**Background**

Joinery, furniture and sign shops cut full 4 × 8 ft sheets of wood and plastic. Many also carve posts and table legs, and lose half a day moving work to a second machine. We want one machine for both: a 4 × 8 ft CNC gantry router with a vacuum table and a rotary axis. It is a middle-priced product, and 150 will be made a year.

**Goals**

- Cut anywhere on a 1,220 × 2,440 mm sheet, edges included, with the vacuum switched area by area.
- Pass blocks 150 mm thick under the gantry.
- Carve round work 200 mm in diameter and 40 kg in mass over a length of 2.2 m, down to its centre line.
- Keep a sheet and a round blank set up together.
- Move at 25 m/min or more along and across the sheet.
- Return to a point within 0.1 mm from either side.
- Carry 300 N of cutting force in any direction and 300 kg spread over the table.

**Constraints**

- Floor space, at every end of travel: 2.7 × 4.1 m.
- Mass up to 1,600 kg, lifted by crane.
- Supply 220 V three-phase, up to 5 kW without the vacuum pump.
- The control cabinet and vacuum pump stand apart. The cabinet's cables end in two size 16B heavy-duty connectors; the pump takes a 50 mm hose.
- Customers own ER25 collets, for shanks up to 16 mm.
- Daily use in fine dust. Guides must be oiled without the operator's help.
- People must be kept clear of the cutter and the moving parts, with an emergency stop at the loading end.
- The maker is a machine builder with fabrication, machining, sheet metal, painting and assembly shops. It buys from foundries, forges, extruders, plastics and rubber moulders, and motion and electrical suppliers.

**Design reasoning**

## What the sheet and the blank ask for

A 3 kW spindle at 18,000 rpm gives 3,000 / 1,885 = 1.6 N m. At the edge of a 12 mm cutter that is 265 N, which agrees with the 300 N load. It also leaves 2 kW of the supply for the spindle's losses and the axes.

Round work loads its axis with 300 N × 0.1 m = 30 N m.

## Layout within 4.1 m

| Choice | Taken | Rejected, and why |
|---|---|---|
| What moves lengthwise | The gantry | A moving table: 2.68 m of table plus 2.5 m of travel needs over 5.1 m |
| Place of the rotary axis | A trench beside the table | On the table: 200 mm work would stand 14 mm higher than the lowest part of the head, and take the sheet's place |
| Long-axis drive | Rack and pinion | A 32 mm screw with a 28 mm core, 2.8 m between bearings, whips near 680 rpm. With a 20 mm lead that is 13.6 m/min |
| Sides driven | Both | One side only: 300 N at a 1.7 m lever over blocks 280 mm apart puts 1.8 kN sideways on the rail |
| Motor to pinion | 3:1 belt | Direct: 4 N m / 15.9 mm = 250 N, below the cutting force |

The bed is 1,760 × 3,350 mm. The trench is 300 mm wide between its beams, with the axis in the middle, so 200 mm work has at least 50 mm free on each side. The table is 1,290 × 2,676 mm with its top at 760 mm.

## Keeping the gantry stiff and square

The beam is a 160 × 240 × 6 mm box tube. Across its thin direction I is about 20 × 10⁶ mm⁴. A 300 N load at mid-span gives FL³/48EI = 300 × 1,790³ / (48 × 210,000 × 20 × 10⁶) = 0.009 mm. Cast uprights carry it on four size 20 ball blocks.

Each side has its own motor and home sensor, so homing also squares the gantry.

The bed's side beams are 120 × 210 × 5 mm tubes spanning 2,195 mm between the legs. With about 240 kg of gantry and head, and the head at one side, a rail carries 1.4 kN. It then dips about 0.08 mm at mid-span. Planing the table with a longer cutter in the machine's own spindle takes most of this out. Stretchers tie the legs, and a post joins each to the beam above. This adds only about an eighth to the beam's stiffness.

## One reducer, three times

X and both Y drives share one reducer: 20 and 60 teeth on a 5M belt, then a 20-tooth helical pinion that moves 100 mm a turn. At 30 m/min the pinion turns at 300 rpm and the motor at 900 rpm. With about 4 N m at cutting feeds, each drive gives 4 × 3 / 0.0159 = 750 N, or about 700 N after losses.

Slots set the mesh. The Y racks have their teeth downward, so chips do not settle in them.

Z uses a 20 × 10 mm ball screw. Such a screw can run back under the spindle's weight, so the Z motor has a brake.

## Holding sheets and round work

Eight grooved panels form four zones, each with its own valve. One panel's field is 240 × 1,290 mm. Sealed to its edge, and with 60 of the pump's 85 kPa left after leaks, it holds with 0.31 m² × 60 kPa = 18.6 kN. A 100 mm square part gets only 600 N and may slide, so five T-tracks take clamps.

A 30:1 worm box turns the chuck with about 70 N m against the 30 N m needed. The tailstock slides on two supported 16 mm shafts and is clamped to both.

## Materials and processes at 150 machines a year

| Pieces | Material | Process, and what it asks |
|---|---|---|
| Bed, table frame, gantry beam | S235 tube, plate and flat | Sawn or laser-cut, welded, relieved; rail and rack seats are milled after that, on raised pads. Closed hollows need vents |
| Uprights | Grey iron | Sand cast, 1.2° draft, 3 mm of stock. One pattern serves both sides |
| Buffer brackets, handwheel | Aluminium A356 | Sand cast, then milled |
| Carriage, slide, motor plates | 6061-T6 | Milled from plate |
| Reducer plates | 6061-T6 | Laser-cut; housing seats and slots milled, threads tapped |
| Pinion shafts | C45 | Turned, journals ground |
| Covers and hood | DC01, 1.5 mm | Laser-cut or punched, folded, welded, powder coated |
| Table panels | Phenolic laminate, 25 mm | Routed |
| T-tracks | 6063-T6 | Extruded, so one constant section |
| Vacuum ports and manifold | PVC | Turned, sawn and bored; solvent-glued to other PVC, the ports to their panels with epoxy |

Bought parts include the rails, blocks, racks, pinions, ball screw, belts, motors, spindle, worm box, chuck, oil pump, cable chains, valves and hoses.

## Order of assembly

1. Weld, relieve, mill and paint the bed. Fit rails, racks and trench shafts.
2. Fit the vacuum parts and table, then the tailstock's slide, the headstock and the tailstock itself.
3. Set the uprights on their blocks, add the beam and square it.
4. Fit the Y reducers and set their mesh.
5. Build up the head, with the X reducer last.
6. Fit buffers, chains, cables and the remaining oil lines, then the covers.
7. Align, plane the table and test.

## Check against the brief

| Target | Verdict |
|---|---|
| Whole sheet, switched vacuum | Met. The cutter reaches 809 mm to the right of the bed's middle; a centred sheet with a 12 mm cutter needs 801 mm. Lengthwise it runs from 555 to 3,325 mm from the bed's rear, and the sheet needs 677 to 3,129 mm. The cutter's centre stops 21 mm short of the table's right edge. With 38 mm of stick-out, its tip ends 2 mm above the table after the full 200 mm of Z travel, so cutting through takes a spoilboard or a longer cutter |
| 150 mm blocks | Met: 186 mm under the lowest screw heads of the head |
| Round work, 200 mm × 2.2 m, 40 kg | Met for room and reach: about 2.42 m, and 8 mm below the axis. A cutter that sticks out 38 mm goes only that deep before its nut meets uncut wood, so full depth needs a longer cutter or wide steps. The jaws grip only up to 92 mm from outside, so a thicker blank needs a spigot. The 40 kg load is to be tested |
| Sheet and blank together | Met: the blank's top is 76 mm below the head's lowest fixed point, and 10 mm below the slide when that is fully lowered |
| 25 m/min | To be tested. The ratio gives 30 m/min, but only about a third of the rated force is left there |
| 0.1 mm from either side | To be tested. The nominal mesh has 0.2 mm of play, so fitting sets each pinion 0.2 / (2 × 0.386) = 0.26 mm nearer its rack, 0.386 being the slope of the tooth flanks. The slots and the 0.37 mm of room at the tooth roots allow it |
| 300 N cutting force | Met by the drives at cutting feeds: about 700 N on X, 700 N from either Y motor alone and 1,400 N on Z. Stiffness at the cutter is to be tested |
| 300 kg on the table | Met: spread over eight cross members, each sags about 0.02 mm, and the inner bed beam under their left ends about 0.06 mm |
| Floor 2.7 × 4.1 m | Met without the fence asked for below: 2.40 m over the louvres, and 3.75 m from the cable chain's loop at the rear stop to the hood at the front stop |
| 1,600 kg, crane | Met: about 1,400 kg as shipped. Under a spreader with balanced slings, each of the four eyes carries about 350 kg. With one sling slack, two diagonal eyes may have to carry 1,400 / 2 = 700 kg each. That is the whole rating of an M16 eye, so the eyes are M20, rated at 1,200 kg. Their shelves are 20 mm thick and span 188 mm between the leg's cheeks: 6,870 N × 188 / 4 over a section of 70 × 20² / 6 mm³ gives 69 N/mm², under a third of the steel's yield. At 16 mm it would be 108 N/mm² |
| 5 kW | To be tested; estimated at 4.5 kW |
| Cabinet, pump, collets | Met: two 16B connectors, 50 mm hose, ER25 nose |
| Daily use in fine dust | Not met yet, and then to be tested. The ball blocks have wipers and the reducers' bearings are sealed, but the rails and racks run in the open. The model has no dust extraction at the cutter yet; a suction shoe with its hose must be added before release |
| Automatic oiling | Met for the twelve blocks and the ball nut. The tailstock's guides have no oil line, so its four bushes have dry-running plastic liners, which need no oil; their play under load has to be tested. Pushed at centre height, 225 mm above the shafts, bushes 60 mm apart would jam at a friction of 60 / (2 × 225) = 0.13, which dry plastic can reach. They sit 115 mm apart, which raises this to 0.26; their sliding in dust is still to be tested. Racks still need grease by hand each week |
| People kept clear | Missed by the machine alone. The stop is on the front face, but the cutter is open below its hood and nothing fences the gantry's path. The machine must come with a fence, a gate at the loading end that stays locked until cutter and all axes stand still and lets none of them start while it is open, and a second emergency stop outside it; the floor space and cost have to be worked out. The model that follows still lacks the fence with its gate and second emergency stop, and this holds up its release |
| Middle price | Not costed; the cost of one machine at 150 a year has to be worked out first |

Three more weak spots remain. The hood sweeps 273 mm past the bed's front, so the fence must take in that strip too. At the far left, a lowered cutter that sticks out more than about 45 mm can hit the rail guard, so the control is set with a travel limit there. The steppers have no feedback, so a lost step shows only at the next homing. The acceleration that the force left at full speed allows has still to be worked out; if it is too low, stronger motors are needed. Encoders on the motors would show a lost step at once.

design.py (build123d, millimetres) builds the pieces and their assembly, and ends with product, the parts list, where each made piece names the folder of its shop programs. Its other words: bodies: what moves as one, the first standing still; joins: how the copies of a body hold; joints: a tree, each at 0 in the pose drawn; stops: copies that meet at the end of a range; loops: pins that close a linkage; couples: gears, screws, belts and cables; order: each copy with the way it comes from, and how far; show: about six seconds of the product at work; carries: the load of its use; yearly: how many are made in a year; spec: the ratings, loads, sizes and flows of such a product; drives: what moves each axis; tools: tool points with their payload; harnesses: wires and cables with their ends, holds and runs, cut to length. Part 1 of 6:

FILE: design.py
"""4 x 8 ft gantry router with a vacuum table and a rotary axis along its left side.

x runs across the bed, y along it from the tray end (the rear), z up from the floor."""

from functools import cache
from itertools import accumulate
from math import acos, atan, atan2, ceil, copysign, cos, degrees, hypot, pi, radians, sin, tan

from build123d import *


RIGHT, LEFT, FRONT, REAR, UP, DOWN = (1, 0, 0), (-1, 0, 0), (0, 1, 0), (0, -1, 0), (0, 0, 1), (0, 0, -1)
CUT = Mode.SUBTRACT
CLEAR = {3: 3.4, 4: 4.5, 5: 5.5, 6: 6.6, 8: 9, 10: 11}  # clearance holes
SINK = {3: (6.5, 3.5), 4: (8, 4.5), 5: (9.5, 6), 6: (11, 7), 8: (15, 9)}  # counterbores: diameter, depth
COUNTERSINK = 8.96  # for ISO 10642 M4
PITCH = {3: 0.5, 4: 0.7, 5: 0.8, 6: 1, 8: 1.25, 10: 1.5, 12: 1.75, 16: 2, 20: 2.5}
SKIN = 1.5  # sheet of the covers; an inner bend radius is one thickness unless it is given
NECK = 1.5  # corner relief behind a bend of a folded box
DRAFT, CAST_STOCK, COVE = 1.2, 3, 3  # sand castings: degrees, stock on a machined face, radius of an inside corner


def pair(reach, about=0):
    return (about - reach, about + reach)


def row(first, step, count):
    return tuple(first + step * k for k in range(count))


def grid(xs, ys, zs):
    """Every point of these coordinates; each is one number or several."""
    xs, ys, zs = (v if isinstance(v, (tuple, list)) else (v,) for v in (xs, ys, zs))
    return [(x, y, z) for x in xs for y in ys for z in zs]


def circle(d, count, start=0):
    return [(d / 2 * cos(a), d / 2 * sin(a)) for a in row(radians(start), 2 * pi / count, count)]


# ---- Bed: box sections are (width, height, wall)
BED_HALF, BED_LENGTH, BED_TOP = 880, 3350, 635
BED_TUBE = (120, 210, 5)
BED_UNDER = BED_TOP - BED_TUBE[1]
BED_MID_Z = BED_TOP - BED_TUBE[1] / 2
BAY_LENGTH = BED_LENGTH - 2 * BED_TUBE[0]
INNER_TUBE, INNER_X = (100, 210, 4), -410
TIE_TUBE, TIE_Y = (60, 100, 4), 540  # under the tray's front edge
TIE_X = (INNER_X + INNER_TUBE[0] / 2, BED_HALF - BED_TUBE[0])
TIE_AT = (sum(TIE_X) / 2, TIE_Y, BED_TOP - TIE_TUBE[1] / 2)
LEG_Y, LEG_DEPTH, LEG_PLATE = (385, 2780), 200, 6
LEG_ROOM = LEG_DEPTH - 2 * LEG_PLATE
FOOT_X, FOOT_TOP, LEG_WAIST, LEG_ARCH = (765, 970), 248, 370, 115
SOLE, SHELF, SHELF_TOP, EYE_SHANK = 15, 20, 118, 30
JACK_X, JACK_PITCH, JACK_LENGTH = 925, 100, 50  # levelling screws
JACK_HOLES = grid(JACK_X - sum(FOOT_X) / 2, pair(JACK_PITCH / 2), 0)
STRETCHER_TUBE, STRETCHER_Z = (100, 100, 4), 155
STRETCHER_X = BED_HALF - STRETCHER_TUBE[0] / 2
STRETCHER_Y = (LEG_Y[0] + LEG_DEPTH / 2, LEG_Y[1] - LEG_DEPTH / 2)
STRETCHER_TOP = STRETCHER_Z + STRETCHER_TUBE[1] / 2
POST_TUBE, POST_Y, LOW_TIE_TUBE = (100, 120, 4), 1575, (120, 100, 4)
APRON_Y, APRON_UNDER, APRON_SHEET = 3260, 120, 4
APRON_WINDOW = ((2945, 3115), (225, 385))  # y, z
RATING_PLATE, RATING_AT = (80, 54, 0.8), (-805, 0, 566)
VENT = 6  # in every closed hollow of a weldment

# ---- Size 20 profile rail and its square block
RAIL_WIDTH, RAIL_HEIGHT, RAIL_PITCH, RAIL_SEAT = 20, 17.5, 60, 9
BLOCK_WIDTH, BLOCK_HEIGHT, BLOCK_LENGTH, BLOCK_HOLES, BLOCK_THREAD = 44, 30, 77.5, (32, 36), 8
PAD, SHOULDER = 10, 3  # machined pads under rails and racks, and the datum edge that each is set against

# ---- Helical rack and pinion, module 1.5: 5 mm from tooth to tooth along the rack
MODULE, TOOTH_PITCH, PINION_TEETH, BACKLASH = 1.5, 5, 20, 0.2
HELIX = acos(MODULE * pi / TOOTH_PITCH)
PINION_R = PINION_TEETH * TOOTH_PITCH / (2 * pi)
RACK_FACE, RACK_BACK, RACK_HOLE, RACK_PITCH, RACK_SEAT = 20, 22.5, 12.5, 125, 12  # back and holes: from the pitch line
RACK_PAD = (-11, 14)  # its edges, from the line of the holes
RACK_DROP = 25  # from a reducer's mounting face to the seat of its rack

# ---- Y ways
Y_RAIL_X, Y_RAIL_LENGTH, Y_PAD_WIDTH = 855, 3280, 40
Y_RAIL_Z = BED_TOP + PAD
Y_RACK_LENGTH, Y_RACK_Y, Y_RACK_Z = 3200, 1720, 601.5
BUFFER_FOOT, BUFFER_AXIS, BUFFER_D, BUFFER_LENGTH = (54, 62, 10), 54, 40, 25
BUFFER_HOLES = grid(pair(17), (-26, -50), BUFFER_FOOT[2])
Y_BUFFER_Y, Y_BUFFER_Z = (62, 3178), 570
DOG = (18, 36, 15)
DOG_HOLES = grid(0, pair(10), DOG[2])
SENSOR, SENSOR_HOLES, SENSOR_EYE = (18, 36, 18), grid(pair(5.25), -10, 18), 9  # the lead leaves at -y, the eye lies on top toward +y; that of the chuck's sensor in its end

# ---- Table
TABLE_REAR, TABLE_TUBE = 565, (60, 100, 4)
TRACK_X, TRACK_WIDTH, TRACK_HEIGHT, TRACK_FLOOR = row(-445, 315, 5), 30, 22, 5
PANEL = (TRACK_X[1] - TRACK_X[0] - TRACK_WIDTH, 1338, 25)
TABLE_X = (TRACK_X[0] - TRACK_WIDTH / 2, TRACK_X[-1] + TRACK_WIDTH / 2)
TABLE_WIDTH, TABLE_LENGTH = TABLE_X[1] - TABLE_X[0], 2 * PANEL[1]
TABLE_MID = (TRACK_X[2], TABLE_REAR + PANEL[1], BED_TOP + TABLE_TUBE[1] / 2)
TABLE_SEAT = BED_TOP + TABLE_TUBE[1]
PANEL_X = tuple((a + b) / 2 for a, b in zip(TRACK_X, TRACK_X[1:]))
PANEL_Y = pair(PANEL[1] / 2, TABLE_MID[1])
CROSS_PITCH = (PANEL[1] - TABLE_TUBE[0]) / 3
PANEL_ROWS = row(-1.5 * CROSS_PITCH, CROSS_PITCH, 4)
CROSS_Y = tuple(y + dy for y in PANEL_Y for dy in PANEL_ROWS)
PANEL_HOLES, PANEL_SEAT = grid(pair(132), PANEL_ROWS, PANEL[2]), 10
GRID_PITCH, GRID_COUNT, GROOVE, GROOVE_DEPTH = 30, (8, 43), 8, 6
PORT_Y, PORT_D, PORT_WELL, PLUG = -10.5 * GRID_PITCH, 38, 45, (42, 2, 8)  # plug: its head, across and high, and its spigot
PORT_TOP = PANEL[2] - GROOVE_DEPTH
TABLE_HOLES = [(x + u, y + v, TABLE_SEAT) for x in PANEL_X for y in PANEL_Y for u, v, _ in PANEL_HOLES]
TRACK_HOLES = grid(TRACK_X, CROSS_Y, TABLE_SEAT)
TRAY_REAR, TRAY_LIP, TRAY_SHEET = 5, 45, 3
TRAY_HOLES = grid(pair(600, TRACK_X[2]) + (TRACK_X[2],), 30, BED_TOP)
TRAY_LIP_HOLES = grid(pair(540, TRACK_X[2]) + (TRACK_X[2],), TABLE_REAR, BED_TOP + 27)
LEFT_GUARD = [(-835, 770), (-800, 735), (-800, BED_TOP), (-770, BED_TOP)]  # x, z
LEFT_GUARD_HOLES, LEFT_GUARD_SHEET = grid(-781, row(205, 490, 7), BED_TOP), 3
RIGHT_GUARD_END, RIGHT_GUARD_SHEET = 3310, 2
RIGHT_GUARD = [(862, 732), (TABLE_X[1], 741), (TABLE_X[1], 704)]
RIGHT_GUARD_HOLES = grid(TABLE_X[1], row(680, 490, 6), 716)
SETTER_AT, SETTER_HEIGHT, SETTER_HOLES, SETTER_LEAD = (-300, 3290, BED_TOP), 140, grid(0, pair(30), 0), (30, 0, 16)
STOP_AT, STOP_BOX, STOP_HOLES, STOP_LEAD, STOP_STROKE = (380, BED_LENGTH, 600), (68, 68, 53), [(-27, -24, 0), (27, 24, 0)], (44, 0, 18), 4  # emergency stop, on the front face out of the cutter's way
STOP_FLOOR = 4

# ---- Vacuum: four zones of two panels each
PIPE, PIPE_BORE, FITTING, SOCKET = 40, 34, 50, (21, 46)  # SOCKET: its floor and mouth, from a fitting's centre
HEADER_Z, LOW_HOSE_Z, TAIL_LENGTH, HOSE_GRIP, HOSE_WALL = 580, 560, 70, 40, 4
ZONE_BEND, MAIN_BEND = 170, 205  # radii of the hoses, at their middle
ZONE_X, ZONE_Y = (TRACK_X[1], TRACK_X[3]), (PANEL_Y[0] + PORT_Y, PANEL_Y[1] - PORT_Y)
VALVE_X, VALVE_Y, VALVE_Z, VALVE_SOCKET = row(ZONE_X[0], 210, 4), 3200, 290, (25, 50)
MANIFOLD_X, MANIFOLD_DEPTH, MANIFOLD_Z, MANIFOLD_HALF, MANIFOLD_BORE = (-200, 560), 42, 175, 40, 38
MANIFOLD_HOLES = grid((-165, 185, 535), APRON_Y, pair(30, MANIFOLD_Z))
MAIN_PIPE, MAIN_BORE, MAIN_TAIL, MAIN_X, COUPLING_NOSE = 50, 44, 80, -325, 50
MAIN_Z = BED_UNDER + MAIN_PIPE / 2 + HOSE_WALL
DIP_X, DIP_Z, OVER_TIE_Z = -460, 24, 235  # the main hose's corners under the front leg and over the low tie
MAIN_DIP = [(DIP_X, VALVE_Y, MANIFOLD_Z), (DIP_X, LEG_Y[1], DIP_Z), (MAIN_X, POST_Y + LOW_TIE_TUBE[0] / 2, OVER_TIE_Z), (MAIN_X, LEG_Y[0] + LEG_DEPTH / 2 + 20, MAIN_Z)]
MAIN_LOOP = [(MAIN_X, 180, MAIN_Z, MAIN_BEND), (-196, 25, 273, 380), (52, -66, 30, 400), (440, -45, 30, 400), (700, 220, 30, 350), (700, 640, 30)]  # corners and their radii
HOSE_TIGHT = 0.4  # a hose is this much smaller than its tail
SOCKET_AT, SOCKET_HOLES, SOCKET_BACK = grid(825, APRON_Y, (325, 200)), grid(pair(16), pair(51.5), 0), 16  # power, signals
APRON_GLAND, SENSOR_CABLE = (730, APRON_Y, 165), 4.8

# ---- Y cable chain, its trough and the floor conduit
TROUGH_X, TROUGH_Y, TROUGH_Z, TROUGH_SHEET = (971, 1063), (5, 2290), (SHELF_TOP, 153), 4
TROUGH_MID = sum(TROUGH_X) / 2
ARM_Y, ARM_WIDTH, ARM_SHEET, REST_Y, REST_SHEET = (640, 2040), 60, 8, (140, 360), 5
TROUGH_HOLES = grid(pair(25, TROUGH_MID), (sum(REST_Y) / 2, *ARM_Y), SHELF_TOP)
LID_Y, LID_TOP, LID_SHEET, LID_HOLES = 1890, 205, 2, ((2090, 2230), 138)
LID_X = (TROUGH_X[0] - LID_SHEET, TROUGH_X[1] + LID_SHEET)
STAY_Y, STAY_WIDTH, STAY_SHEET, STAY_HOLES = 2030, 16, 3, ((BED_HALF, 450), (1030, LID_TOP))
# least: the radius at which the links stop. Each chain lies on half the height between its ends, level with its cables, and does not sag
Y_CHAIN = dict(links=34, pitch=70, width=76, height=45, bar=40, pivot=(18, 12), radius=150, least=105, fixed=(1910, SHELF_TOP + TROUGH_SHEET), moving=(1158, 455), screws=pair(19))  # fixed: on the floor; moving: the last pin
CHAIN_WALL, CHAIN_CHEEK, CHAIN_PLAY, PIVOT_CROWN = 4, 3, 0.1, 0.5
Y_CHAIN_TIES, X_CHAIN_TIES = (95, 85), (65, 64)  # from the first and the last pin to the ties that take the strain
GLAND_AT, GLAND_SHELF = [(TROUGH_MID, TROUGH_Y[1] + LID_SHEET, 162), (770, 3060, 180)], 100
LARGE_GLAND, SMALL_GLAND = (50, 54, 60), (20, 21, 27)  # thread, conduit, flats
GLAND_LENGTH, GLAND_SEAT, GLAND_STOP, CONDUIT_WALL = 32, 8, 12, 1.5
CONDUIT_LOOP = [(TROUGH_MID, 2375, 162, 170), (1150, 2680, 60, 330), (1070, 3000, 28, 180), (*GLAND_AT[1][:2], 28, 110)]

# ---- Rotary axis
ROTARY_X, ROTARY_Z = -610, 770
TRENCH_TUBE, TRENCH_SPAN, TRENCH_PAD, TRENCH_PAD_Y = (120, 80, 4), 180, (50, 15), (200, 3225)
TRENCH_TOP = BED_UNDER + TRENCH_TUBE[1] + TRENCH_PAD[1]
SHAFT_D, SHAFT_SPAN, SHAFT_AXIS, SHAFT_FOOT, SHAFT_PITCH, SHAFT_Y = 16, 152, 25, 5, 375, (525, 3195)
SHAFT_HOLES = grid(pair(15), row(sum(SHAFT_Y) / 2 - 3.5 * SHAFT_PITCH, SHAFT_PITCH, 8), 0)
BUSH_TOP, BUSH_Y, BUSH_HOLES = 20, pair(57.5), grid(pair(16), pair(15), 0)
BUSH, BUSH_UNDER, WIPER = 45, -13, 1.5
SHAFT_STOP, SHAFT_STOP_HOLES = (44, 20, 40), grid(pair(13), 0, 40)
WEB, WEB_X = 12, pair(26)
HEADSTOCK_Y, WORM_HALF, WORM_DROP, WORM_CENTRES, WORM_RATIO, WORM_FLANGE = 277, (86, 57), 119, 75, 30, 125
WORM_FEET, WORM_FOOT = grid(pair(60), pair(45), 0), 13
HEAD_PLATE, HEAD_BASE, HEAD_TOP, HEAD_HOLES = 12, (220, 130), (180, 130), grid(pair(SHAFT_SPAN / 2), pair(20), 0)
HEAD_WEB = ROTARY_Z - WORM_DROP - TRENCH_TOP - 2 * HEAD_PLATE
HOLLOW_D, HOLLOW_END, ARBOR_FLANGE, ARBOR_CIRCLE = 28, 60, (63, 75), 68  # along the axis, from the worm box's middle
CHUCK_D, CHUCK_BACK, CHUCK_FACE, CHUCK_RECESS, CHUCK_CIRCLE = 200, 92, 167, 165, 180  # plain chuck 200
HOME_SCREW, HOME_SCREW_OUT = (0, ARBOR_FLANGE[1], -92), 8  # set to its sensor and locked
JAW_WIDTH, JAW_TRAVEL = 28, 40
TAILSTOCK_Y, TAIL_PLATE, TAIL_BASE, TAIL_TOP, CENTRE_HEIGHT = 700, 10, (222, 165), (134, 110), 80
TAIL_BASE_Z = TRENCH_TOP + SHAFT_AXIS + BUSH_TOP
TAIL_WEB = ROTARY_Z - CENTRE_HEIGHT - TAIL_BASE_Z - 2 * TAIL_PLATE
TAIL_FOOT, TAIL_HOLES, BARREL_D, BARREL_END = (110, 106, 22), grid(pair(43), pair(38), 0), 70, 53
QUILL_D, QUILL_ENDS, QUILL_RANGE, QUILL_LEAD, QUILL_THREAD, QUILL_NUT = 36, (-70, 40), (-20, 5), 2, 14, 15
MORSE, MORSE_DEPTH, MORSE_TAPER = 17.78, 64, 0.05  # Morse taper 2
MORSE_SOCKET, QUILL_BORE = [((MORSE - MORSE_TAPER * y) / 2, QUILL_ENDS[0] + y) for y in (0, MORSE_DEPTH + 2)], 14.25
SCREW_TIP, EJECT = QUILL_ENDS[0] + MORSE_DEPTH + QUILL_RANGE[1], 1.5  # wound right back, the centre meets the tip of the screw; so much more pushes it out
CAP, CAP_CIRCLE, WHEEL_HUB, WHEEL_D, WHEEL_RIM, HANDLE_R = 15, 54, 22, 90, 12, 39
GUIDE_SCREW_Y, GUIDE_SEAT, GUIDE_SPOT, GUIDE_DEPTH, LOCK_SCREW_Y, NIPPLE_SEAT = -10, 32, 18, 4, -35, (6, 7)
CLAMP, CLAMP_SCREW_Z, CLAMP_FIXING = (45, 20, 64), 15, (8, BUSH_TOP + TAIL_PLATE / 2)
CLAMP_BORE, CLAMP_SLIT, CLAMP_RELIEF, CLAMP_UNDER = 16.05, 1.5, (7, 38), -12  # relief: diameter, height

# ---- Belt reducer, three times: z runs from its mounting face outward, x from the pinion to the motor
REDUCER_PLATE, HOUSING_D, HOUSING_FLANGE, HOUSING_CIRCLE, HOUSING_TOP = 15, 48, (72, 10), 60, 40
BEARING, BEARING_FIT = (15, 35, 11), 0.01  # 6202: shaft k5, housing N7
PINION_Z, PULLEY_Z, BELT_WIDTH, BELT_BACK = (-24, -5), (43, 65), 15, 1.7
PULLEY_TEETH, BELT_TEETH, BELT_PITCH, BELT_CORD, BELT_CENTRES = (60, 20), 80, 5, 0.57, 94.6  # 5M belt; its cords lie so far off a pulley
PULLEY_R = tuple(BELT_PITCH * n / (2 * pi) - BELT_CORD for n in PULLEY_TEETH)
SEAT_D, KEY, KEY_LENGTH, KEY_FLOOR, END_WASHER, END_THREAD = 14, 5, 15, 4, 1.5, 14
SPACER, POST_D = (20, 15.2), 16
PULLEY_RECESS, HUB_KEYWAY = (16, 38, 10, 2), 2.3  # recess: two radii, depth, corner
BELT_GROOVE, BELT_TOOTH = (3.1, 2.1), (2.9, 2)  # 5M: width, depth
MOTOR_PLATE, POST_LENGTH, POST_HOLES = (96, 140, 8), 55, grid(pair(36, BELT_CENTRES), pair(58), 0)
MOTOR_FACE = REDUCER_PLATE + POST_LENGTH + MOTOR_PLATE[2]
NEMA, NEMA_PILOT, NEMA_HOLES, NEMA_FLANGE, NEMA_SHAFT, MOTOR_LENGTH = 86, 73, grid(pair(34.8), pair(34.8), 0), 8, 37, 114  # NEMA 34
MOTOR_STACK = (33, 91)

# ---- Gantry; an upright's sizes run from its inner face outward and from its sole upward
GANTRY_Y, BEAM_Z, BEAM_HALF, BEAM_TUBE, BEAM_CAP = 1305, 1096, 1042, (160, 240, 6), 3
BEAM_BACK, BEAM_FRONT = pair(BEAM_TUBE[0] / 2)
BEAM_UNDER, BEAM_TOP = pair(BEAM_TUBE[1] / 2)
UPRIGHT_X, UPRIGHT_Z, UPRIGHT_WALL, BEAM_FOOT = 895, Y_RAIL_Z + BLOCK_HEIGHT, 20, 15
UPRIGHT_HEIGHT = BEAM_Z + BEAM_UNDER - BEAM_FOOT - UPRIGHT_Z
UPRIGHT_HALF, UPRIGHT_KNEE, UPRIGHT_LEAN, UPRIGHT_SOLE = 215, 50, 31, 190  # half width and knee: over the cover
CROWN_X, CROWN_HALF, CROWN_HOLES, CROWN_DOWELS = (-45, 128), 70, grid(-25, pair(52), 0) + grid(105, pair(26), 0), grid((-25, 105), 0, 0)
DOWEL_DEPTH, DOWEL_SLIP = 14, 8.05
DUCT_X, DUCT_D, RIB, RIB_Y, GUSSET_Y = 58, 44, 12, pair(52), (pair(90), pair(28))
Y_BLOCKS = pair(140)
Y_PINION_Z = Y_RACK_Z - PINION_R
Y_PLATE_X, Y_PLATE_HALF, Y_STRIKE, Y_PLATE_SLOTS = (-70, 205), 70, 148, grid((158, 192), pair(56), 0)
Y_LUG = (125, 140)
Y_SENSOR_AT, Y_CHAIN_BOLTS = (-23, 103), grid(-56, pair(22), 0)
COVER_X, COVER_UNDER, COVER_SHOULDER, COVER_LIP, COVER_TOP, COVER_EDGE = 300, -10, 123, (130, 270), 283, 2
COVER_SCREWS = (22, 95, 205)  # heights
LOUVRE, LOUVRE_Y, LOUVRE_Z = (56, 14, 6), pair(82), row(32, 24, 3)
BOX_X, BOX_HALF, BOX_UNDER = (36, 220), 135, -175
X_RAIL_LENGTH, X_RAIL_Z, X_PAD_WIDTH = 2020, pair(99), 26
X_RACK_LENGTH, X_RACK_Y = 1720, 41.5
X_BUFFER_X, X_BUFFER_Y = 946, 45
HATCH, HATCH_X, HATCH_Z, HATCH_HOLES = (220, 96, 2), pair(850), -5, grid(pair(98), pair(36), 0)
HATCH_GLAND, CABLE_GLAND = (0, -10, HATCH[2]), (16, 10, 20)  # thread, bundle, flats
INLET_X, INLET_PROFILE, INLET_HOLES = (-62, 52), [(-65, -52), (-65, -8), (-38, 24), (0, 24)], grid((-74, 64), BEAM_BACK, -16)
INLET_MOUTH = ((-40, 48), (-50, 16), 20)  # in the beam's back: x, z, corner radius
X_TROUGH_X, X_TROUGH_WIDTH, X_TROUGH_Z = (-1045, 15), 90, (-112, -81)
X_TROUGH_HOLES = grid(row(-1000, 240, 5), BEAM_BACK, -93)
X_CHAIN = dict(links=27, pitch=45, width=70, height=30, bar=25, pivot=(12, 8), radius=110, least=58, fixed=(-111, BEAM_Z + X_TROUGH_Z[0] + TROUGH_SHEET), moving=(124, 1226), screws=pair(7, 16))
X_CHAIN_Y = GANTRY_Y + BEAM_BACK - X_TROUGH_WIDTH / 2
OILER_AT, OILER_HOLES, OILER_PORTS = (958, BEAM_BACK, 20), grid(pair(68), 0, 52), grid(-66, -32, (68, 20))
OILER_DEPTH, OILER_ENTRY, OILER_WORKS = 110, 16, [(-15, -42, 26, 42, 16), (34, -36, 8, 24, 20)]  # pump with its strainer, and float switch: x, y, stem, foot across and high

# ---- Head: x from its middle, y from the tops of the X blocks, z from the carriage's lower edge
HEAD_X, HEAD_Y, HEAD_Z = 195, GANTRY_Y + BEAM_FRONT + PAD + BLOCK_HEIGHT, 960
CARRIAGE = (197, 20, 490)
HEAD_HALF = CARRIAGE[0] / 2
X_BLOCKS = grid(pair(58), 0, tuple(BEAM_Z + z - HEAD_Z for z in X_RAIL_Z))
X_PINION = (0, GANTRY_Y + X_RACK_Y - PINION_R - HEAD_Y, BEAM_Z + BEAM_TOP + PAD + RACK_DROP - HEAD_Z)
X_PLATE_X, X_STRIKE, X_EARS = (-89, 150), 112, (-44, -4)
ANGLE, ANGLE_SLOTS, ANGLE_HOLES = (170, 45, 10), pair(62), pair(28)
ANGLE_Z = X_PINION[2] + REDUCER_PLATE
ANGLE_REACH = 30  # from the corner to either row of screws
X_SENSOR_AT = (55, 84)
RISER, Z_RAIL_X, Z_RAIL_LENGTH, Z_RAIL_Z = (30, 40), pair(70), 400, 210
SLIDE_Y = CARRIAGE[1] + RISER[1] + BLOCK_HEIGHT
SLIDE, SLIDE_Z, Z_BLOCKS = 20, (120, 410), (255, 365)
Z_TRAVEL, Z_OVERRUN = 200, (3, 5)  # down from home; what is left to the buffer below and above
SCREW_D, SCREW_LEAD, SCREW_Y, SCREW_Z, SUPPORT_HOLES = 20, 10, CARRIAGE[1] + 28, (102, 393), pair(27)
BF_Z, BK_Z, BK_ROWS = 91, SCREW_Z[1] + 2, pair(7.5, SCREW_Z[1] + 15.5)  # BF15 and BK15
NUT_Z, NUT_FLANGE, NUT_HOLES = (320, 362), 10, [p for p in circle(47, 8) if abs(p[0]) > 1]  # ball nut 20
NUT_HOUSING, NUT_BORE, NUT_HOUSING_HOLES = 64, 36.05, grid(pair(24), SLIDE_Y, (329, 341))
Z_RING = (34, 15)
COUPLING, COUPLING_Z = (40, 50), 437
Z_PLATE, Z_PLATE_HOLES = (95, 15), grid(pair(60) + pair(84), CARRIAGE[1] / 2, CARRIAGE[2])
END_PLATE, END_PLATE_HOLES = (86, 8), grid(pair(55), CARRIAGE[1] / 2, 0)
Z_SENSOR_AT, Z_DOG_AT = (43, CARRIAGE[1], 351), (NUT_HOUSING / 2, 58, 333)
SPINDLE_Y, SPINDLE_Z, SPINDLE_BODY, SPINDLE_CABLE = 200, 40, (93, 90), 8.5  # SPINDLE_Z: under the collet nut
ADAPTER_HALF, ADAPTER_Z, ADAPTER_HOLES = 76, (130, 316), (pair(63), (150, 290))
SPINDLE_HOLES = grid(pair(30), SPINDLE_Y - SPINDLE_BODY[1] / 2, (160, 286))
COLLET_MOUTH, CUTTER = 12.2, (12, 38)  # ER25; the cutter's diameter and stick-out, for cutting through on a spoilboard
CASE_PROFILE = [(170, 536), (170, 595), (125, 630), (-115, 630), (-250, 490), (-250, 285)]  # motor cover: y, z
CASE_SCREWS = [(CARRIAGE[1] / 2, 310), (CARRIAGE[1] / 2, 450), (-205, X_PINION[2] + REDUCER_PLATE / 2)]
CASE_FLANGE, CASE_GLAND = (130, (300, 530)), (72, CASE_PROFILE[0][0], 564)
HEAD_CONDUIT_LOOP = [(CASE_GLAND[0], 385, CASE_GLAND[2], 90), (CASE_GLAND[0], 410, 470)]
FAN, FAN_AT, FAN_HOLES, FAN_GUARD = (120, 25), (-62, 523), grid(pair(52.5), pair(52.5), 0), 6
HOOD_HALF, HOOD_EDGE, HOOD_SEAM, HOOD_NOSE, HOOD_TOP = 228, 102, 400, (212, 498), 535
HOOD_UNDER = [(240, 70), (320, 50)]  # y, z of the step in the lower edge
HOOD_HOLES = grid(pair(116), SLIDE_Y, (338, 500))
WINDOW_Y, WINDOW_Z, WINDOW_R, FRONT_WINDOW, PANE, PANE_LAP = (156, 328), (115, 480), 32, 150, 3, 12
HOOD_MOUTH = (pair(165), (200, 445), 30)  # the open top: x, y, corner radius

# ---- Wiring and oil lines
TIE_MOUNT, TIE_FLOOR = (15, 22, 7), 2  # saddle mount: the cable lies along x
ROTARY_TIE_Y, ROTARY_TIE_Z, TRAY_TIE_X, SETTER_TIE_X = row(800, 495, 5), 490, (-60, 480), (100, 600)
UPRIGHT_TIES, UPRIGHT_EARTH = ((100, 40), (-85, 85)), (145, 60)  # y, z on the web
Y_PLATE_TIES = grid(-2, pair(100), REDUCER_PLATE)
BED_EARTH, HEAD_EARTH = (700, APRON_Y - APRON_SHEET, 330), (76, 0, 450)
STRIP, STRIP_POLES, STRIP_PITCH, STRIP_AT = (76, 20, 16), 7, 8, (-25, 0, 440)
STRIP_HOLES = grid(pair(32), 0, STRIP[2])
GROMMET, GROMMET_Z = (14, 5), (24, 100)  # on a motor's -x side: winding, brake
X_CABLE_Y, X_CABLE_SLOT, Z_LEAD_HOLE = -233, ((30, -202), 36, 80, 36), (Z_SENSOR_AT[0], 0, 440)  # slot: middle, width, length, angle
OIL_TUBE, OIL_BAR, OIL_BAR_HOLES, OIL_PITCH, OIL_SPOUT = 4, (16, 72, 20), grid(0, pair(30), 20), 10, 10
OIL_ELBOW, OIL_PORT_Z, OIL_THREAD = (9, 10, 5.5), 23.8, 5  # elbow: flats, height, height of the spout; M6 in a block's end cap
Y_OIL_AT, X_OIL_AT, Z_OIL_AT = (UPRIGHT_WALL, -150, 12), (-10, 0, 385), (-88, SLIDE_Y + SLIDE, 190)
Z_ELBOW_LEAN = radians(35)  # toward the slide's notches
X_OIL_NOTCH, Z_OIL_NOTCH, NUT_OIL_HOLE = (86, -26), (71, (292, 328)), (-38, SLIDE_Y, NUT_Z[1] + NUT_FLANGE / 2)

Y_RANGE = (Y_BUFFER_Y[0] + BUFFER_LENGTH + Y_STRIKE - GANTRY_Y, Y_BUFFER_Y[1] - BUFFER_LENGTH - Y_STRIKE - GANTRY_Y)
X_RANGE = pair(X_BUFFER_X - BUFFER_LENGTH - X_STRIKE, -HEAD_X)
Z_RANGE = (-Z_TRAVEL - Z_OVERRUN[0], Z_OVERRUN[1])
TAIL_RANGE = (SHAFT_Y[0] + TAIL_BASE[1] / 2 + CLAMP[1] - TAILSTOCK_Y, SHAFT_Y[1] - TAIL_BASE[1] / 2 - CLAMP[1] - TAILSTOCK_Y)
HOME = 5  # an X or Y home sensor stands over the middle of its dog this far before the buffer; each sensor clears its dog by 2


# ================================================================ features, used inside BuildPart
def frame(at, z=UP, x=None):
    """A place whose z axis points along z."""
    x = x or (RIGHT if abs(Vector(z).X) < 0.99 else FRONT)
    return Location(Plane(origin=at, x_dir=x, z_dir=z))


def shifted(points, by, sign=1):
    return [tuple(Vector(p) + Vector(by) * sign) for p in points]


def carried(place, points):
    return [tuple((place * Pos(*p)).position) for p in points]


def block(x, y, z, mode=Mode.ADD):
    with Locations((min(x), min(y), min(z))):
        Box(abs(x[1] - x[0]), abs(y[1] - y[0]), abs(z[1] - z[0]), align=Align.MIN, mode=mode)


def rods(points, way, d, length, mode=Mode.ADD):
    with Locations(*[frame(p, way) for p in points]):
        Cylinder(d / 2, length, align=(Align.CENTER, Align.CENTER, Align.MIN), mode=mode)


def holes(points, way, d, depth, sink=None):
    """Holes that enter at the points; sink is a counterbore's diameter and depth."""
    rods(points, way, d, depth, CUT)
    if sink:
        rods(points, way, *sink, CUT)


def taps(places, d, depth, origin=(0, 0, 0)):
    """A hole under each of these places; origin is where the piece's own origin lies among them."""
    for place in places:
        holes([place.position - Vector(origin)], place.position - (place * Pos(*UP)).position, d, depth)


def outline(points):
    """A face through (u, v) or (u, v, corner radius)."""
    with BuildSketch(mode=Mode.PRIVATE) as sketch:
        Polygon(*[p[:2] for p in points], align=None)
        for u, v, radius in (p for p in points if len(p) == 3):
            fillet(sketch.vertices().sort_by_distance((u, v, 0))[0], radius)
    return sketch.sketch


def rounded(u, v, radius):
    return [(u[0], v[0], radius), (u[1], v[0], radius), (u[1], v[1], radius), (u[0], v[1], radius)]


def mirrored(half):
    """A whole outline from its half at positive u."""
    return half + [(-p[0], *p[1:]) for p in half[::-1]]


def prism(axis, ends, shape, mode=Mode.ADD):
    """Extrudes an outline along an axis; its coordinates are (y, z), (x, z) or (x, y)."""
    plane = {"x": Plane.YZ.offset(min(ends)), "y": Plane.XZ.offset(-max(ends)), "z": Plane.XY.offset(min(ends))}[axis]
    extrude(plane * (outline(shape) if isinstance(shape, list) else shape), abs(ends[1] - ends[0]), dir=plane.z_dir, mode=mode)


def drafted(axis, start, ends, shape):
    """As prism, but the outline holds at start and tapers toward each end."""
    plane = {"x": Plane.YZ, "z": Plane.XY}[axis].offset(start)
    for end in ends:
        way = plane.z_dir * (end - start)
        solid = Solid.extrude(plane * outline(shape).face(), way)
        add(solid.draft(solid.faces() - solid.faces().filter_by(plane), Plane(plane.origin, z_dir=way), DRAFT))


def inside_corners(part):
    """The edges at which two faces meet in a sharp hollow."""
    sides = {}
    for face in part.faces():
        for edge in face.edges():
            sides.setdefault(edge, []).append(face)
    normals = {edge: [face.normal_at(edge @ 0.5) for face in faces] for edge, faces in sides.items() if len(faces) == 2}
    return [edge for edge, (a, b) in normals.items() if a.get_angle(b) > 20 and part.is_inside(edge @ 0.5 + (a - b).normalized() * 0.2)]


def turned(profile, axis="z", mode=Mode.ADD):
    """Revolves (radius, position) about the z or y axis."""
    revolve((Plane.XZ if axis == "z" else Plane.XY) * outline(profile), Axis.Z if axis == "z" else Axis.Y, mode=mode)


def slots(points, width, length, turn=0):
    with BuildSketch(mode=Mode.PRIVATE) as sketch:
        with Locations(*[p[:2] for p in points]):
            SlotOverall(length, width, rotation=turn)
    return sketch.sketch


def hexagon(flats):
    return circle(flats / cos(pi / 6), 6)


def bent(line, t, bend=1):
    """The section of a sheet that lies to the left of a line, with bends of so many thicknesses inside."""
    inner, outer = (bend * t,), (bend * t + t,)
    ways = [(Vector(b) - Vector(a)).normalized() for a, b in zip(line, line[1:])]
    face, back = [], []
    for k, p in enumerate(line):
        a, b = ways[max(k - 1, 0)], ways[min(k, len(ways) - 1)]
        q = Vector(p) + Vector(UP).cross(a + b) * t / (1 + a.dot(b))
        turn = a.cross(b).Z
        radii = ((), ()) if abs(turn) < 1e-9 else (outer, inner) if turn > 0 else (inner, outer)
        face.append((*p, *radii[0]))
        back.append((q.X, q.Y, *radii[1]))
    return face + back[::-1]


def panel(plane, corners, t=SKIN):
    """A flat of sheet on a plane, from the corners as seen square to it."""
    flat = [plane.to_local_coords(Vector(p)) for p in corners]
    extrude(plane * outline([(p.X, p.Y) for p in flat]), t, dir=plane.z_dir)


def fold(plane, a, b, angle, t=SKIN):
    """Bends the edge a to b of a flat toward its plane's normal, adds the relief neck and gives the flange's plane.

    The flat lies to the left of a to b."""
    a, b, normal = Vector(a), Vector(b), plane.z_dir
    along = (a - b).normalized()
    axis = Axis(b + normal * 2 * t, along) if angle > 0 else Axis(b - normal * t, -along)
    revolve(Face(Wire.make_polygon([a, b, b + normal * t, a + normal * t])), axis, abs(angle))
    origin = axis.position + (b - axis.position).rotate(Axis((0, 0, 0), axis.direction), abs(angle))
    flange = Plane(origin, x_dir=along, z_dir=normal.rotate(Axis((0, 0, 0), along), angle))
    extrude(flange * outline([(0, 0), ((a - b).length, 0), ((a - b).length, NECK), (0, NECK)]), t, dir=flange.z_dir)
    return flange


def tube(axis, section, length):
    """Rectangular hollow section about the origin."""
    w, h, wall = section
    prism(axis, pair(length / 2), rounded(pair(w / 2), pair(h / 2), 1.6 * wall))
    prism(axis, pair(length / 2), rounded(pair(w / 2 - wall), pair(h / 2 - wall), 0.6 * wall), CUT)


def mitred_tube(axis, section, length, outward):
    """A side of a mitred frame; outward is the sign of its long face."""
    tube(axis, section, length)
    w, h = section[0] / 2, section[1]
    plan = [(outward * w, -length / 2), (outward * w, length / 2), (-outward * w, length / 2 - 2 * w), (-outward * w, 2 * w - length / 2)]
    prism("z", pair(h), plan if axis == "y" else [p[::-1] for p in plan], Mode.INTERSECT)


def hose(corners, outer, bore):
    """Runs through (x, y, z), and bends at each (x, y, z, radius) between its ends. Its spiral rib is left smooth"""
    with BuildPart() as part:
        with BuildLine() as path:
            FilletPolyline(*[p[:3] for p in corners], radius=[p[3] for p in corners[1:-1]])
        with BuildSketch(Plane(corners[0], z_dir=Vector(corners[1][:3]) - Vector(corners[0]))):
            Circle(outer / 2)
            Circle(bore / 2, mode=CUT)
        sweep(path=path.wire())
    return part.part


def keyway(d, width, depth, ends, axis="z"):
    """A hub's keyway toward +x."""
    reach, across = (0, d / 2 + depth), pair(width / 2)
    block(*((reach, across, ends) if axis == "z" else (reach, ends, across)), CUT)


def plate(size, radius=0):
    """A flat plate about the z axis, standing on z = 0."""
    x, y = pair(size[0] / 2), pair(size[1] / 2)
    if radius:
        prism("z", (0, size[2]), rounded(x, y, radius))
    else:
        block(x, y, (0, size[2]))


def spaced(length, pitch):
    """Evenly spaced holes about the middle of a rail or rack."""
    count = int((length - 20) // pitch) + 1
    return row(-(count - 1) * pitch / 2, pitch, count)


def block_holes(centres, axes):
    """The four screws of each ball block; axes are the ways across and along its rail."""
    across, along = Vector(axes[0]), Vector(axes[1])
    return [tuple(Vector(c) + across * u + along * v) for c in centres for u in pair(BLOCK_HOLES[0] / 2) for v in pair(BLOCK_HOLES[1] / 2)]


# ================================================================ datums of the modules
SIDES = (1, -1)  # right, left
TURNS = (Rot(0, 0, 0), Rot(0, 0, 180))
LEGS = [Pos(0, y, 0) for y in LEG_Y]
LEG_ENDS = [leg * turn for leg in LEGS for turn in TURNS]
BEAM = Pos(0, GANTRY_Y, BEAM_Z)
UPRIGHTS = [Pos(0, GANTRY_Y, 0) * turn * Pos(UPRIGHT_X, 0, UPRIGHT_Z) for turn in TURNS]
ON_UPRIGHT = frame((UPRIGHT_WALL, 0, Y_PINION_Z - UPRIGHT_Z), RIGHT, UP)
HEAD = Pos(HEAD_X, HEAD_Y, HEAD_Z)
ON_HEAD = frame(X_PINION, UP, REAR)
REDUCERS = [upright * ON_UPRIGHT for upright in UPRIGHTS] + [HEAD * ON_HEAD]
HEADSTOCK = Pos(ROTARY_X, HEADSTOCK_Y, ROTARY_Z)
TAILSTOCK = Pos(ROTARY_X, TAILSTOCK_Y, ROTARY_Z)
SPINDLE = HEAD * Pos(0, SPINDLE_Y, SPINDLE_Z)
Z_SCREW = HEAD * Pos(0, SCREW_Y, 0)
Y_RAILS = [Pos(s * Y_RAIL_X, BED_LENGTH / 2, Y_RAIL_Z) for s in SIDES]
X_RAILS = [BEAM * frame((0, BEAM_FRONT + PAD, z), FRONT, UP) for z in X_RAIL_Z]
Z_RAILS = [HEAD * frame((x, CARRIAGE[1] + RISER[1], Z_RAIL_Z), FRONT) for x in Z_RAIL_X]
Y_RACKS = [frame((s * (BED_HALF + PAD), Y_RACK_Y, Y_RACK_Z), (s, 0, 0), UP) for s in SIDES]
X_RACK = BEAM * frame((0, X_RACK_Y, BEAM_TOP + PAD), UP, FRONT)
Y_BUFFERS = [frame((s * BED_HALF, y, Y_BUFFER_Z), (s, 0, 0), (0, 0, -s * toward)) for s in SIDES for y, toward in zip(Y_BUFFER_Y, SIDES)]
X_BUFFERS = [frame((s * X_BUFFER_X, X_BUFFER_Y, BEAM_TOP), UP, (0, s, 0)) for s in SIDES]  # on the beam
Y_SENSORS = [frame((Y_SENSOR_AT[0], -s * Y_SENSOR_AT[1], 0), DOWN, FRONT) for s in SIDES]  # on their reducer plates
X_SENSOR = frame((*X_SENSOR_AT, 0), DOWN, REAR)  # on its reducer plate
Z_SENSOR, Z_DOG = frame(Z_SENSOR_AT, FRONT), frame(Z_DOG_AT, RIGHT, UP)  # on the carriage and the nut housing
A_SENSOR = frame((0, WORM_HALF[1] - SENSOR[1] / 2, WORM_HALF[0]))  # on the worm box; it reads the home screw in the back plate, once a turn
Y_DOGS = [frame((s * BED_HALF, GANTRY_Y + Y_SENSOR_AT[1] + Y_RANGE[1] - HOME, Y_PINION_Z + Y_SENSOR_AT[0] + SENSOR_EYE), (s, 0, 0), UP) for s in SIDES]
X_DOG = frame((HEAD_X + X_SENSOR_AT[1] + X_RANGE[1] - HOME, X_RACK_Y - PINION_R - X_SENSOR_AT[0] + SENSOR_EYE, BEAM_TOP))  # on the beam
SHAFT_X = pair(SHAFT_SPAN / 2, ROTARY_X)
SHAFT_STOPS = [Pos(SHAFT_X[0], SHAFT_Y[0] - SHAFT_STOP[1] / 2, TRENCH_TOP), Pos(SHAFT_X[1], SHAFT_Y[1] + SHAFT_STOP[1] / 2, TRENCH_TOP)]
CLAMPS = [turn * Pos(SHAFT_SPAN / 2, (TAIL_BASE[1] + CLAMP[1]) / 2, -BUSH_TOP) for turn in TURNS]  # on the tailstock's base plate
JAWS = [HEADSTOCK * Rot(0, turn, 0) for turn in row(-30, 120, 3)]
Y_OIL_BAR, X_OIL_BAR, Z_OIL_BAR = frame(Y_OIL_AT, RIGHT, DOWN), frame(X_OIL_AT, REAR, DOWN), frame(Z_OIL_AT, FRONT, LEFT)  # on an upright, the carriage and the slide
TERMINALS = frame(STRIP_AT, REAR)  # on the carriage
EARTHS = [frame(BED_EARTH, REAR, RIGHT), frame((UPRIGHT_WALL, *UPRIGHT_EARTH), RIGHT, UP), frame(HEAD_EARTH, REAR, DOWN)]  # on the apron, an upright and the carriage
EMERGENCY_STOP = frame(STOP_AT, FRONT)
FANS = [frame((s * (HEAD_HALF + SKIN), *FAN_AT), (s, 0, 0)) for s in SIDES]  # on the head


def countersinks(points, depth):
    """For ISO 10642 M4, from above."""
    with Locations(*points):
        CounterSinkHole(CLEAR[4] / 2, COUNTERSINK / 2, depth + 1, 90)


def underside(points):
    return [(x, y, 0) for x, y, _ in points]


def chain_holes(chain, z):
    """The two screws of a chain's end link, about its pin."""
    return grid(0.7 * chain["pitch"], chain["screws"], z * chain["height"] / 2)


def first_pin(chain):
    return chain["fixed"][0], chain["fixed"][1] + chain["height"] / 2


def headings(chain, travel=0.0):
    """How far each link has turned up from the trough when the moving end has gone so far: level, round the bend, then straight."""
    p, r, (u, z) = chain["pitch"], chain["radius"], first_pin(chain)
    goal = Vector(chain["moving"][0] + travel - u, chain["moving"][1] - z)
    ways = lambda level, turn: [min(max((p * (k + 0.5) - level) / r, 0), turn) for k in range(chain["links"])]
    reach = lambda *shape: Vector(-p * sum(map(cos, ways(*shape))), p * sum(map(sin, ways(*shape))))
    level, turn = (p * chain["links"] - pi * r - goal.X) / 2, 3
    for _ in range(12):  # Newton's method
        here = reach(level, turn)
        a, b, miss = (reach(level + 0.01, turn) - here) * 100, (reach(level, turn + 0.0001) - here) * 10000, goal - here
        level, turn = level + miss.cross(b).Z / a.cross(b).Z, turn + a.cross(miss).Z / a.cross(b).Z
    return ways(level, turn)


def chain_places(chain, plane):
    """The fixed end, every link and the moving end."""
    p, turns = chain["pitch"], headings(chain)
    pins = list(accumulate(turns, lambda pin, a: (pin[0] - p * cos(a), pin[1] + p * sin(a)), initial=first_pin(chain)))
    return [plane * Pos(u, 0, z) * Rot(0, degrees(a), 0) for (u, z), a in zip(pins[:1] + pins, [0, *turns, 0])]


Y_LINKS = chain_places(Y_CHAIN, Pos(TROUGH_MID, 0, 0) * Rot(0, 0, 90))
X_LINKS = chain_places(X_CHAIN, Pos(0, X_CHAIN_Y, 0))
Y_CHAIN_FIXED, Y_CHAIN_MOVING = carried(Y_LINKS[0], chain_holes(Y_CHAIN, -1)), carried(Y_LINKS[-1], chain_holes(Y_CHAIN, 1))
X_CHAIN_FIXED, X_CHAIN_MOVING = carried(X_LINKS[0], chain_holes(X_CHAIN, -1)), carried(X_LINKS[-1], chain_holes(X_CHAIN, 1))
X_SPACER_AT = tuple((Vector(X_CHAIN_MOVING[0]) + Vector(X_CHAIN_MOVING[1])) / 2)
X_SPACER_TIE = (X_CHAIN["moving"][0] + X_CHAIN_TIES[1] - X_SPACER_AT[0], HEAD_Y + X_CABLE_Y - X_SPACER_AT[1], 0)

# Tie mounts, by the piece that carries them, each in the frame of its module
BED_INSIDE = BED_HALF - BED_TUBE[0]
TIES = {
    "apron": [frame((BED_HALF - APRON_SHEET, 3140, 300), LEFT, REAR)],
    "right beam": [frame(p, LEFT, REAR) for p in grid(BED_INSIDE, ROTARY_TIE_Y[::-1], ROTARY_TIE_Z)],
    "tray tie": [frame(p, REAR, LEFT) for p in grid(TRAY_TIE_X[::-1], TIE_Y - TIE_TUBE[0] / 2, BED_TOP - TIE_TUBE[1] / 2)],
    "rear beam": [frame((ROTARY_X, BED_TUBE[0], 470), FRONT, UP)],
    "front beam": [frame((800, BED_LENGTH, 500), FRONT, UP)] + [frame(p, UP, LEFT) for p in grid(SETTER_TIE_X[::-1], BED_LENGTH - 22, BED_TOP)],
    "trough": [frame((TROUGH_MID, Y_CHAIN["fixed"][0] + Y_CHAIN_TIES[0], Y_CHAIN["fixed"][1]), UP, REAR)],
    "bracket": [frame((TROUGH_MID - UPRIGHT_X, Y_CHAIN["moving"][0] + Y_CHAIN_TIES[1] - GANTRY_Y, Y_CHAIN["moving"][1] + Y_CHAIN["height"] / 2 - UPRIGHT_Z), DOWN, REAR)],
    "upright": [frame((UPRIGHT_WALL, *p), RIGHT, UP) for p in UPRIGHT_TIES],
    "sole": [frame((2, 0, 0), DOWN, FRONT)],
    "y plate": [ON_UPRIGHT * Pos(*p) for p in Y_PLATE_TIES],
    "x trough": [frame((X_CHAIN["fixed"][0] + X_CHAIN_TIES[0], HEAD_Y + X_CABLE_Y - GANTRY_Y, X_TROUGH_Z[0] + TROUGH_SHEET), UP, LEFT)],
    "spacer": [frame(Vector(X_SPACER_AT) + Vector(X_SPACER_TIE) - HEAD.position, DOWN, LEFT)],
    "x plate": [frame((82, -122, ANGLE_Z), UP, FRONT)],
    "carriage": [frame((s * HEAD_HALF, CARRIAGE[1] / 2, 140), (s, 0, 0), UP) for s in SIDES],
    "z plate": [frame((s * 62, 55, CARRIAGE[2] + Z_PLATE[1]), UP, FRONT) for s in SIDES],
    "slide": [frame((0, SLIDE_Y + SLIDE, 338), FRONT, LEFT)],
}
TIE_THREAD = 14  # blind, in iron and aluminium


# ================================================================ bed weldment
def side_beam_at(side):
    return (side * (BED_HALF - BED_TUBE[0] / 2), BED_LENGTH / 2, BED_MID_Z)


def end_beam_at(end):
    return (0, BED_LENGTH / 2 + end * (BED_LENGTH - BED_TUBE[0]) / 2, BED_MID_Z)


def side_beam(side):
    k = SIDES.index(side)
    tapped = [p for place in Y_BUFFERS[2 * k:2 * k + 2] for p in carried(place, underside(BUFFER_HOLES))]
    small = carried(Y_DOGS[k], underside(DOG_HOLES))
    with BuildPart() as part:
        mitred_tube("y", BED_TUBE, BED_LENGTH, side)
        holes(shifted(tapped, side_beam_at(side), -1), (-side, 0, 0), 5, BED_TUBE[2])
        holes(shifted(small, side_beam_at(side), -1), (-side, 0, 0), 4, BED_TUBE[2])
        if side > 0:
            holes(shifted(grid(BED_HALF, STAY_Y, STAY_HOLES[0][1]), side_beam_at(side), -1), LEFT, 5, BED_TUBE[2])
            taps(TIES["right beam"], 4, BED_TUBE[2], side_beam_at(side))
        else:
            holes(shifted(LEFT_GUARD_HOLES, side_beam_at(side), -1), DOWN, 5, BED_TUBE[2])
    return part.part


def make_right_beam():
    return side_beam(1)


def make_left_beam():
    return side_beam(-1)


def end_beam(end, tapped, small):
    with BuildPart() as part:
        mitred_tube("x", BED_TUBE, 2 * BED_HALF, end)
        taps(tapped, 5, BED_TUBE[2], end_beam_at(end))
        taps(small, 4, BED_TUBE[2], end_beam_at(end))
    return part.part


def make_rear_beam():
    return end_beam(-1, [], TIES["rear beam"] + [frame(p) for p in TRAY_HOLES])


def make_front_beam():
    return end_beam(1, [frame(p) for p in shifted(SETTER_HOLES, SETTER_AT)], TIES["front beam"] + [EMERGENCY_STOP * Pos(*p) for p in STOP_HOLES])


def plain_tube(axis, section, length, ties=(), origin=(0, 0, 0)):
    with BuildPart() as part:
        tube(axis, section, length)
        holes([(0, 0, 0)], FRONT if axis == "z" else DOWN, VENT, section[1] / 2)
        taps(ties, 4, section[2], origin)
    return part.part


def make_inner_beam():
    return plain_tube("y", INNER_TUBE, BAY_LENGTH)


def make_tray_tie():
    return plain_tube("x", TIE_TUBE, TIE_X[1] - TIE_X[0], TIES["tray tie"], TIE_AT)


def make_trench_tube():
    return plain_tube("y", TRENCH_TUBE, BAY_LENGTH)


def make_stretcher():
    return plain_tube("y", STRETCHER_TUBE, STRETCHER_Y[1] - STRETCHER_Y[0])


def make_post():
    return plain_tube("z", POST_TUBE, BED_UNDER - STRETCHER_TOP)


def make_low_tie():
    return plain_tube("x", LOW_TIE_TUBE, 2 * STRETCHER_X - STRETCHER_TUBE[0])


def flat(size, tapped=(), d=0):
    with BuildPart() as part:
        plate(size)
        if tapped:
            holes(tapped, UP, d, size[2])
    return part.part


def make_leg_cheek():
    half = [(FOOT_X[0], LEG_ARCH), (FOOT_X[0], 0), (FOOT_X[1], 0), (FOOT_X[1], FOOT_TOP, 20), (BED_HALF, LEG_WAIST, 20), (BED_HALF, BED_UNDER)]
    with BuildPart() as part:
        prism("y", pair(LEG_PLATE / 2), mirrored(half))
    return part.part


def make_leg_top():
    return flat((2 * (BED_HALF - LEG_PLATE), LEG_ROOM, LEG_PLATE))


def make_leg_arch():
    return flat((2 * (FOOT_X[0] + LEG_PLATE), LEG_ROOM, LEG_PLATE), [(0, 0, 0)], 2 * VENT)


def make_leg_outer_web():
    return flat((LEG_PLATE, LEG_ROOM, BED_UNDER - SOLE))


def make_leg_inner_web():
    return flat((LEG_PLATE, LEG_ROOM, LEG_ARCH - SOLE))


def make_leg_sole():
    return flat((FOOT_X[1] - FOOT_X[0], LEG_ROOM, SOLE), JACK_HOLES, 16)


def make_leg_shelf():
    return flat((FOOT_X[1] - BED_HALF, LEG_ROOM, SHELF), [(0, 0, 0)], 20)


def pad(edges, datum, length, tapped, d):
    """A flat bar along y with its holes on x = 0; beyond the datum it rises to a shoulder."""
    low, high = edges if datum > 0 else edges[::-1]
    with BuildPart() as part:
        prism("y", pair(length / 2), [(low, 0), (high, 0), (high, PAD + SHOULDER), (datum, PAD + SHOULDER), (datum, PAD), (low, PAD)])
        holes(grid(0, tapped, 0), UP, d, PAD)
    return part.part


RAIL_DATUM, RACK_DATUM = -RAIL_WIDTH / 2, RACK_BACK - RACK_HOLE


def rail_pad(width, length):
    return pad(pair(width / 2), RAIL_DATUM, length + 20, spaced(length, RAIL_PITCH), 5)


def rack_pad(length):
    return pad(RACK_PAD, RACK_DATUM, length, spaced(length, RACK_PITCH), 6)


def make_y_rail_pad():
    return rail_pad(Y_PAD_WIDTH, Y_RAIL_LENGTH)


def make_y_rack_pad():
    return rack_pad(Y_RACK_LENGTH)

def make_trench_pad():
    """Carries a supported shaft, the headstock and either end stop; y from the bed's rear."""
    stops = [(u, place.position.Y, 0) for place in SHAFT_STOPS for u, _, _ in SHAFT_STOP_HOLES]
    with BuildPart() as part:
        block(pair(TRENCH_PAD[0] / 2), TRENCH_PAD_Y, (0, TRENCH_PAD[1]))
        holes(SHAFT_HOLES + stops, UP, 5, TRENCH_PAD[1])
        holes([(0, HEADSTOCK_Y + v, 0) for u, v, _ in HEAD_HOLES if u > 0], UP, 10, TRENCH_PAD[1])
    return part.part


def make_apron():
    """Carries the zone valves and the cabinet's connectors."""
    rear = LEG_Y[1] + LEG_DEPTH / 2
    with BuildPart() as part:
        prism("z", (APRON_UNDER, BED_UNDER), bent([(BED_HALF, rear), (BED_HALF, APRON_Y), (-BED_HALF, APRON_Y), (-BED_HALF, rear)], APRON_SHEET))
        prism("x", pair(BED_HALF), rounded(*APRON_WINDOW, 6), CUT)
        wall = (APRON_Y - APRON_SHEET, APRON_Y)
        for x in VALVE_X:
            prism("y", wall, rounded(pair(62, x), pair(55, VALVE_Z), 10), CUT)
        for x, _, z in SOCKET_AT:
            prism("y", wall, rounded(pair(17.5, x), pair(43, z), 2), CUT)
            holes([(x + u, APRON_Y, z + v) for u, v, _ in SOCKET_HOLES], REAR, 4, APRON_SHEET)
        holes(MANIFOLD_HOLES, REAR, CLEAR[6], APRON_SHEET)
        holes([APRON_GLAND], REAR, CABLE_GLAND[0] + 0.5, APRON_SHEET)
        holes([BED_EARTH], FRONT, 6, APRON_SHEET)  # tapped, so that the earth screw meets bare metal
        taps(TIES["apron"], 4, APRON_SHEET)
    return part.part
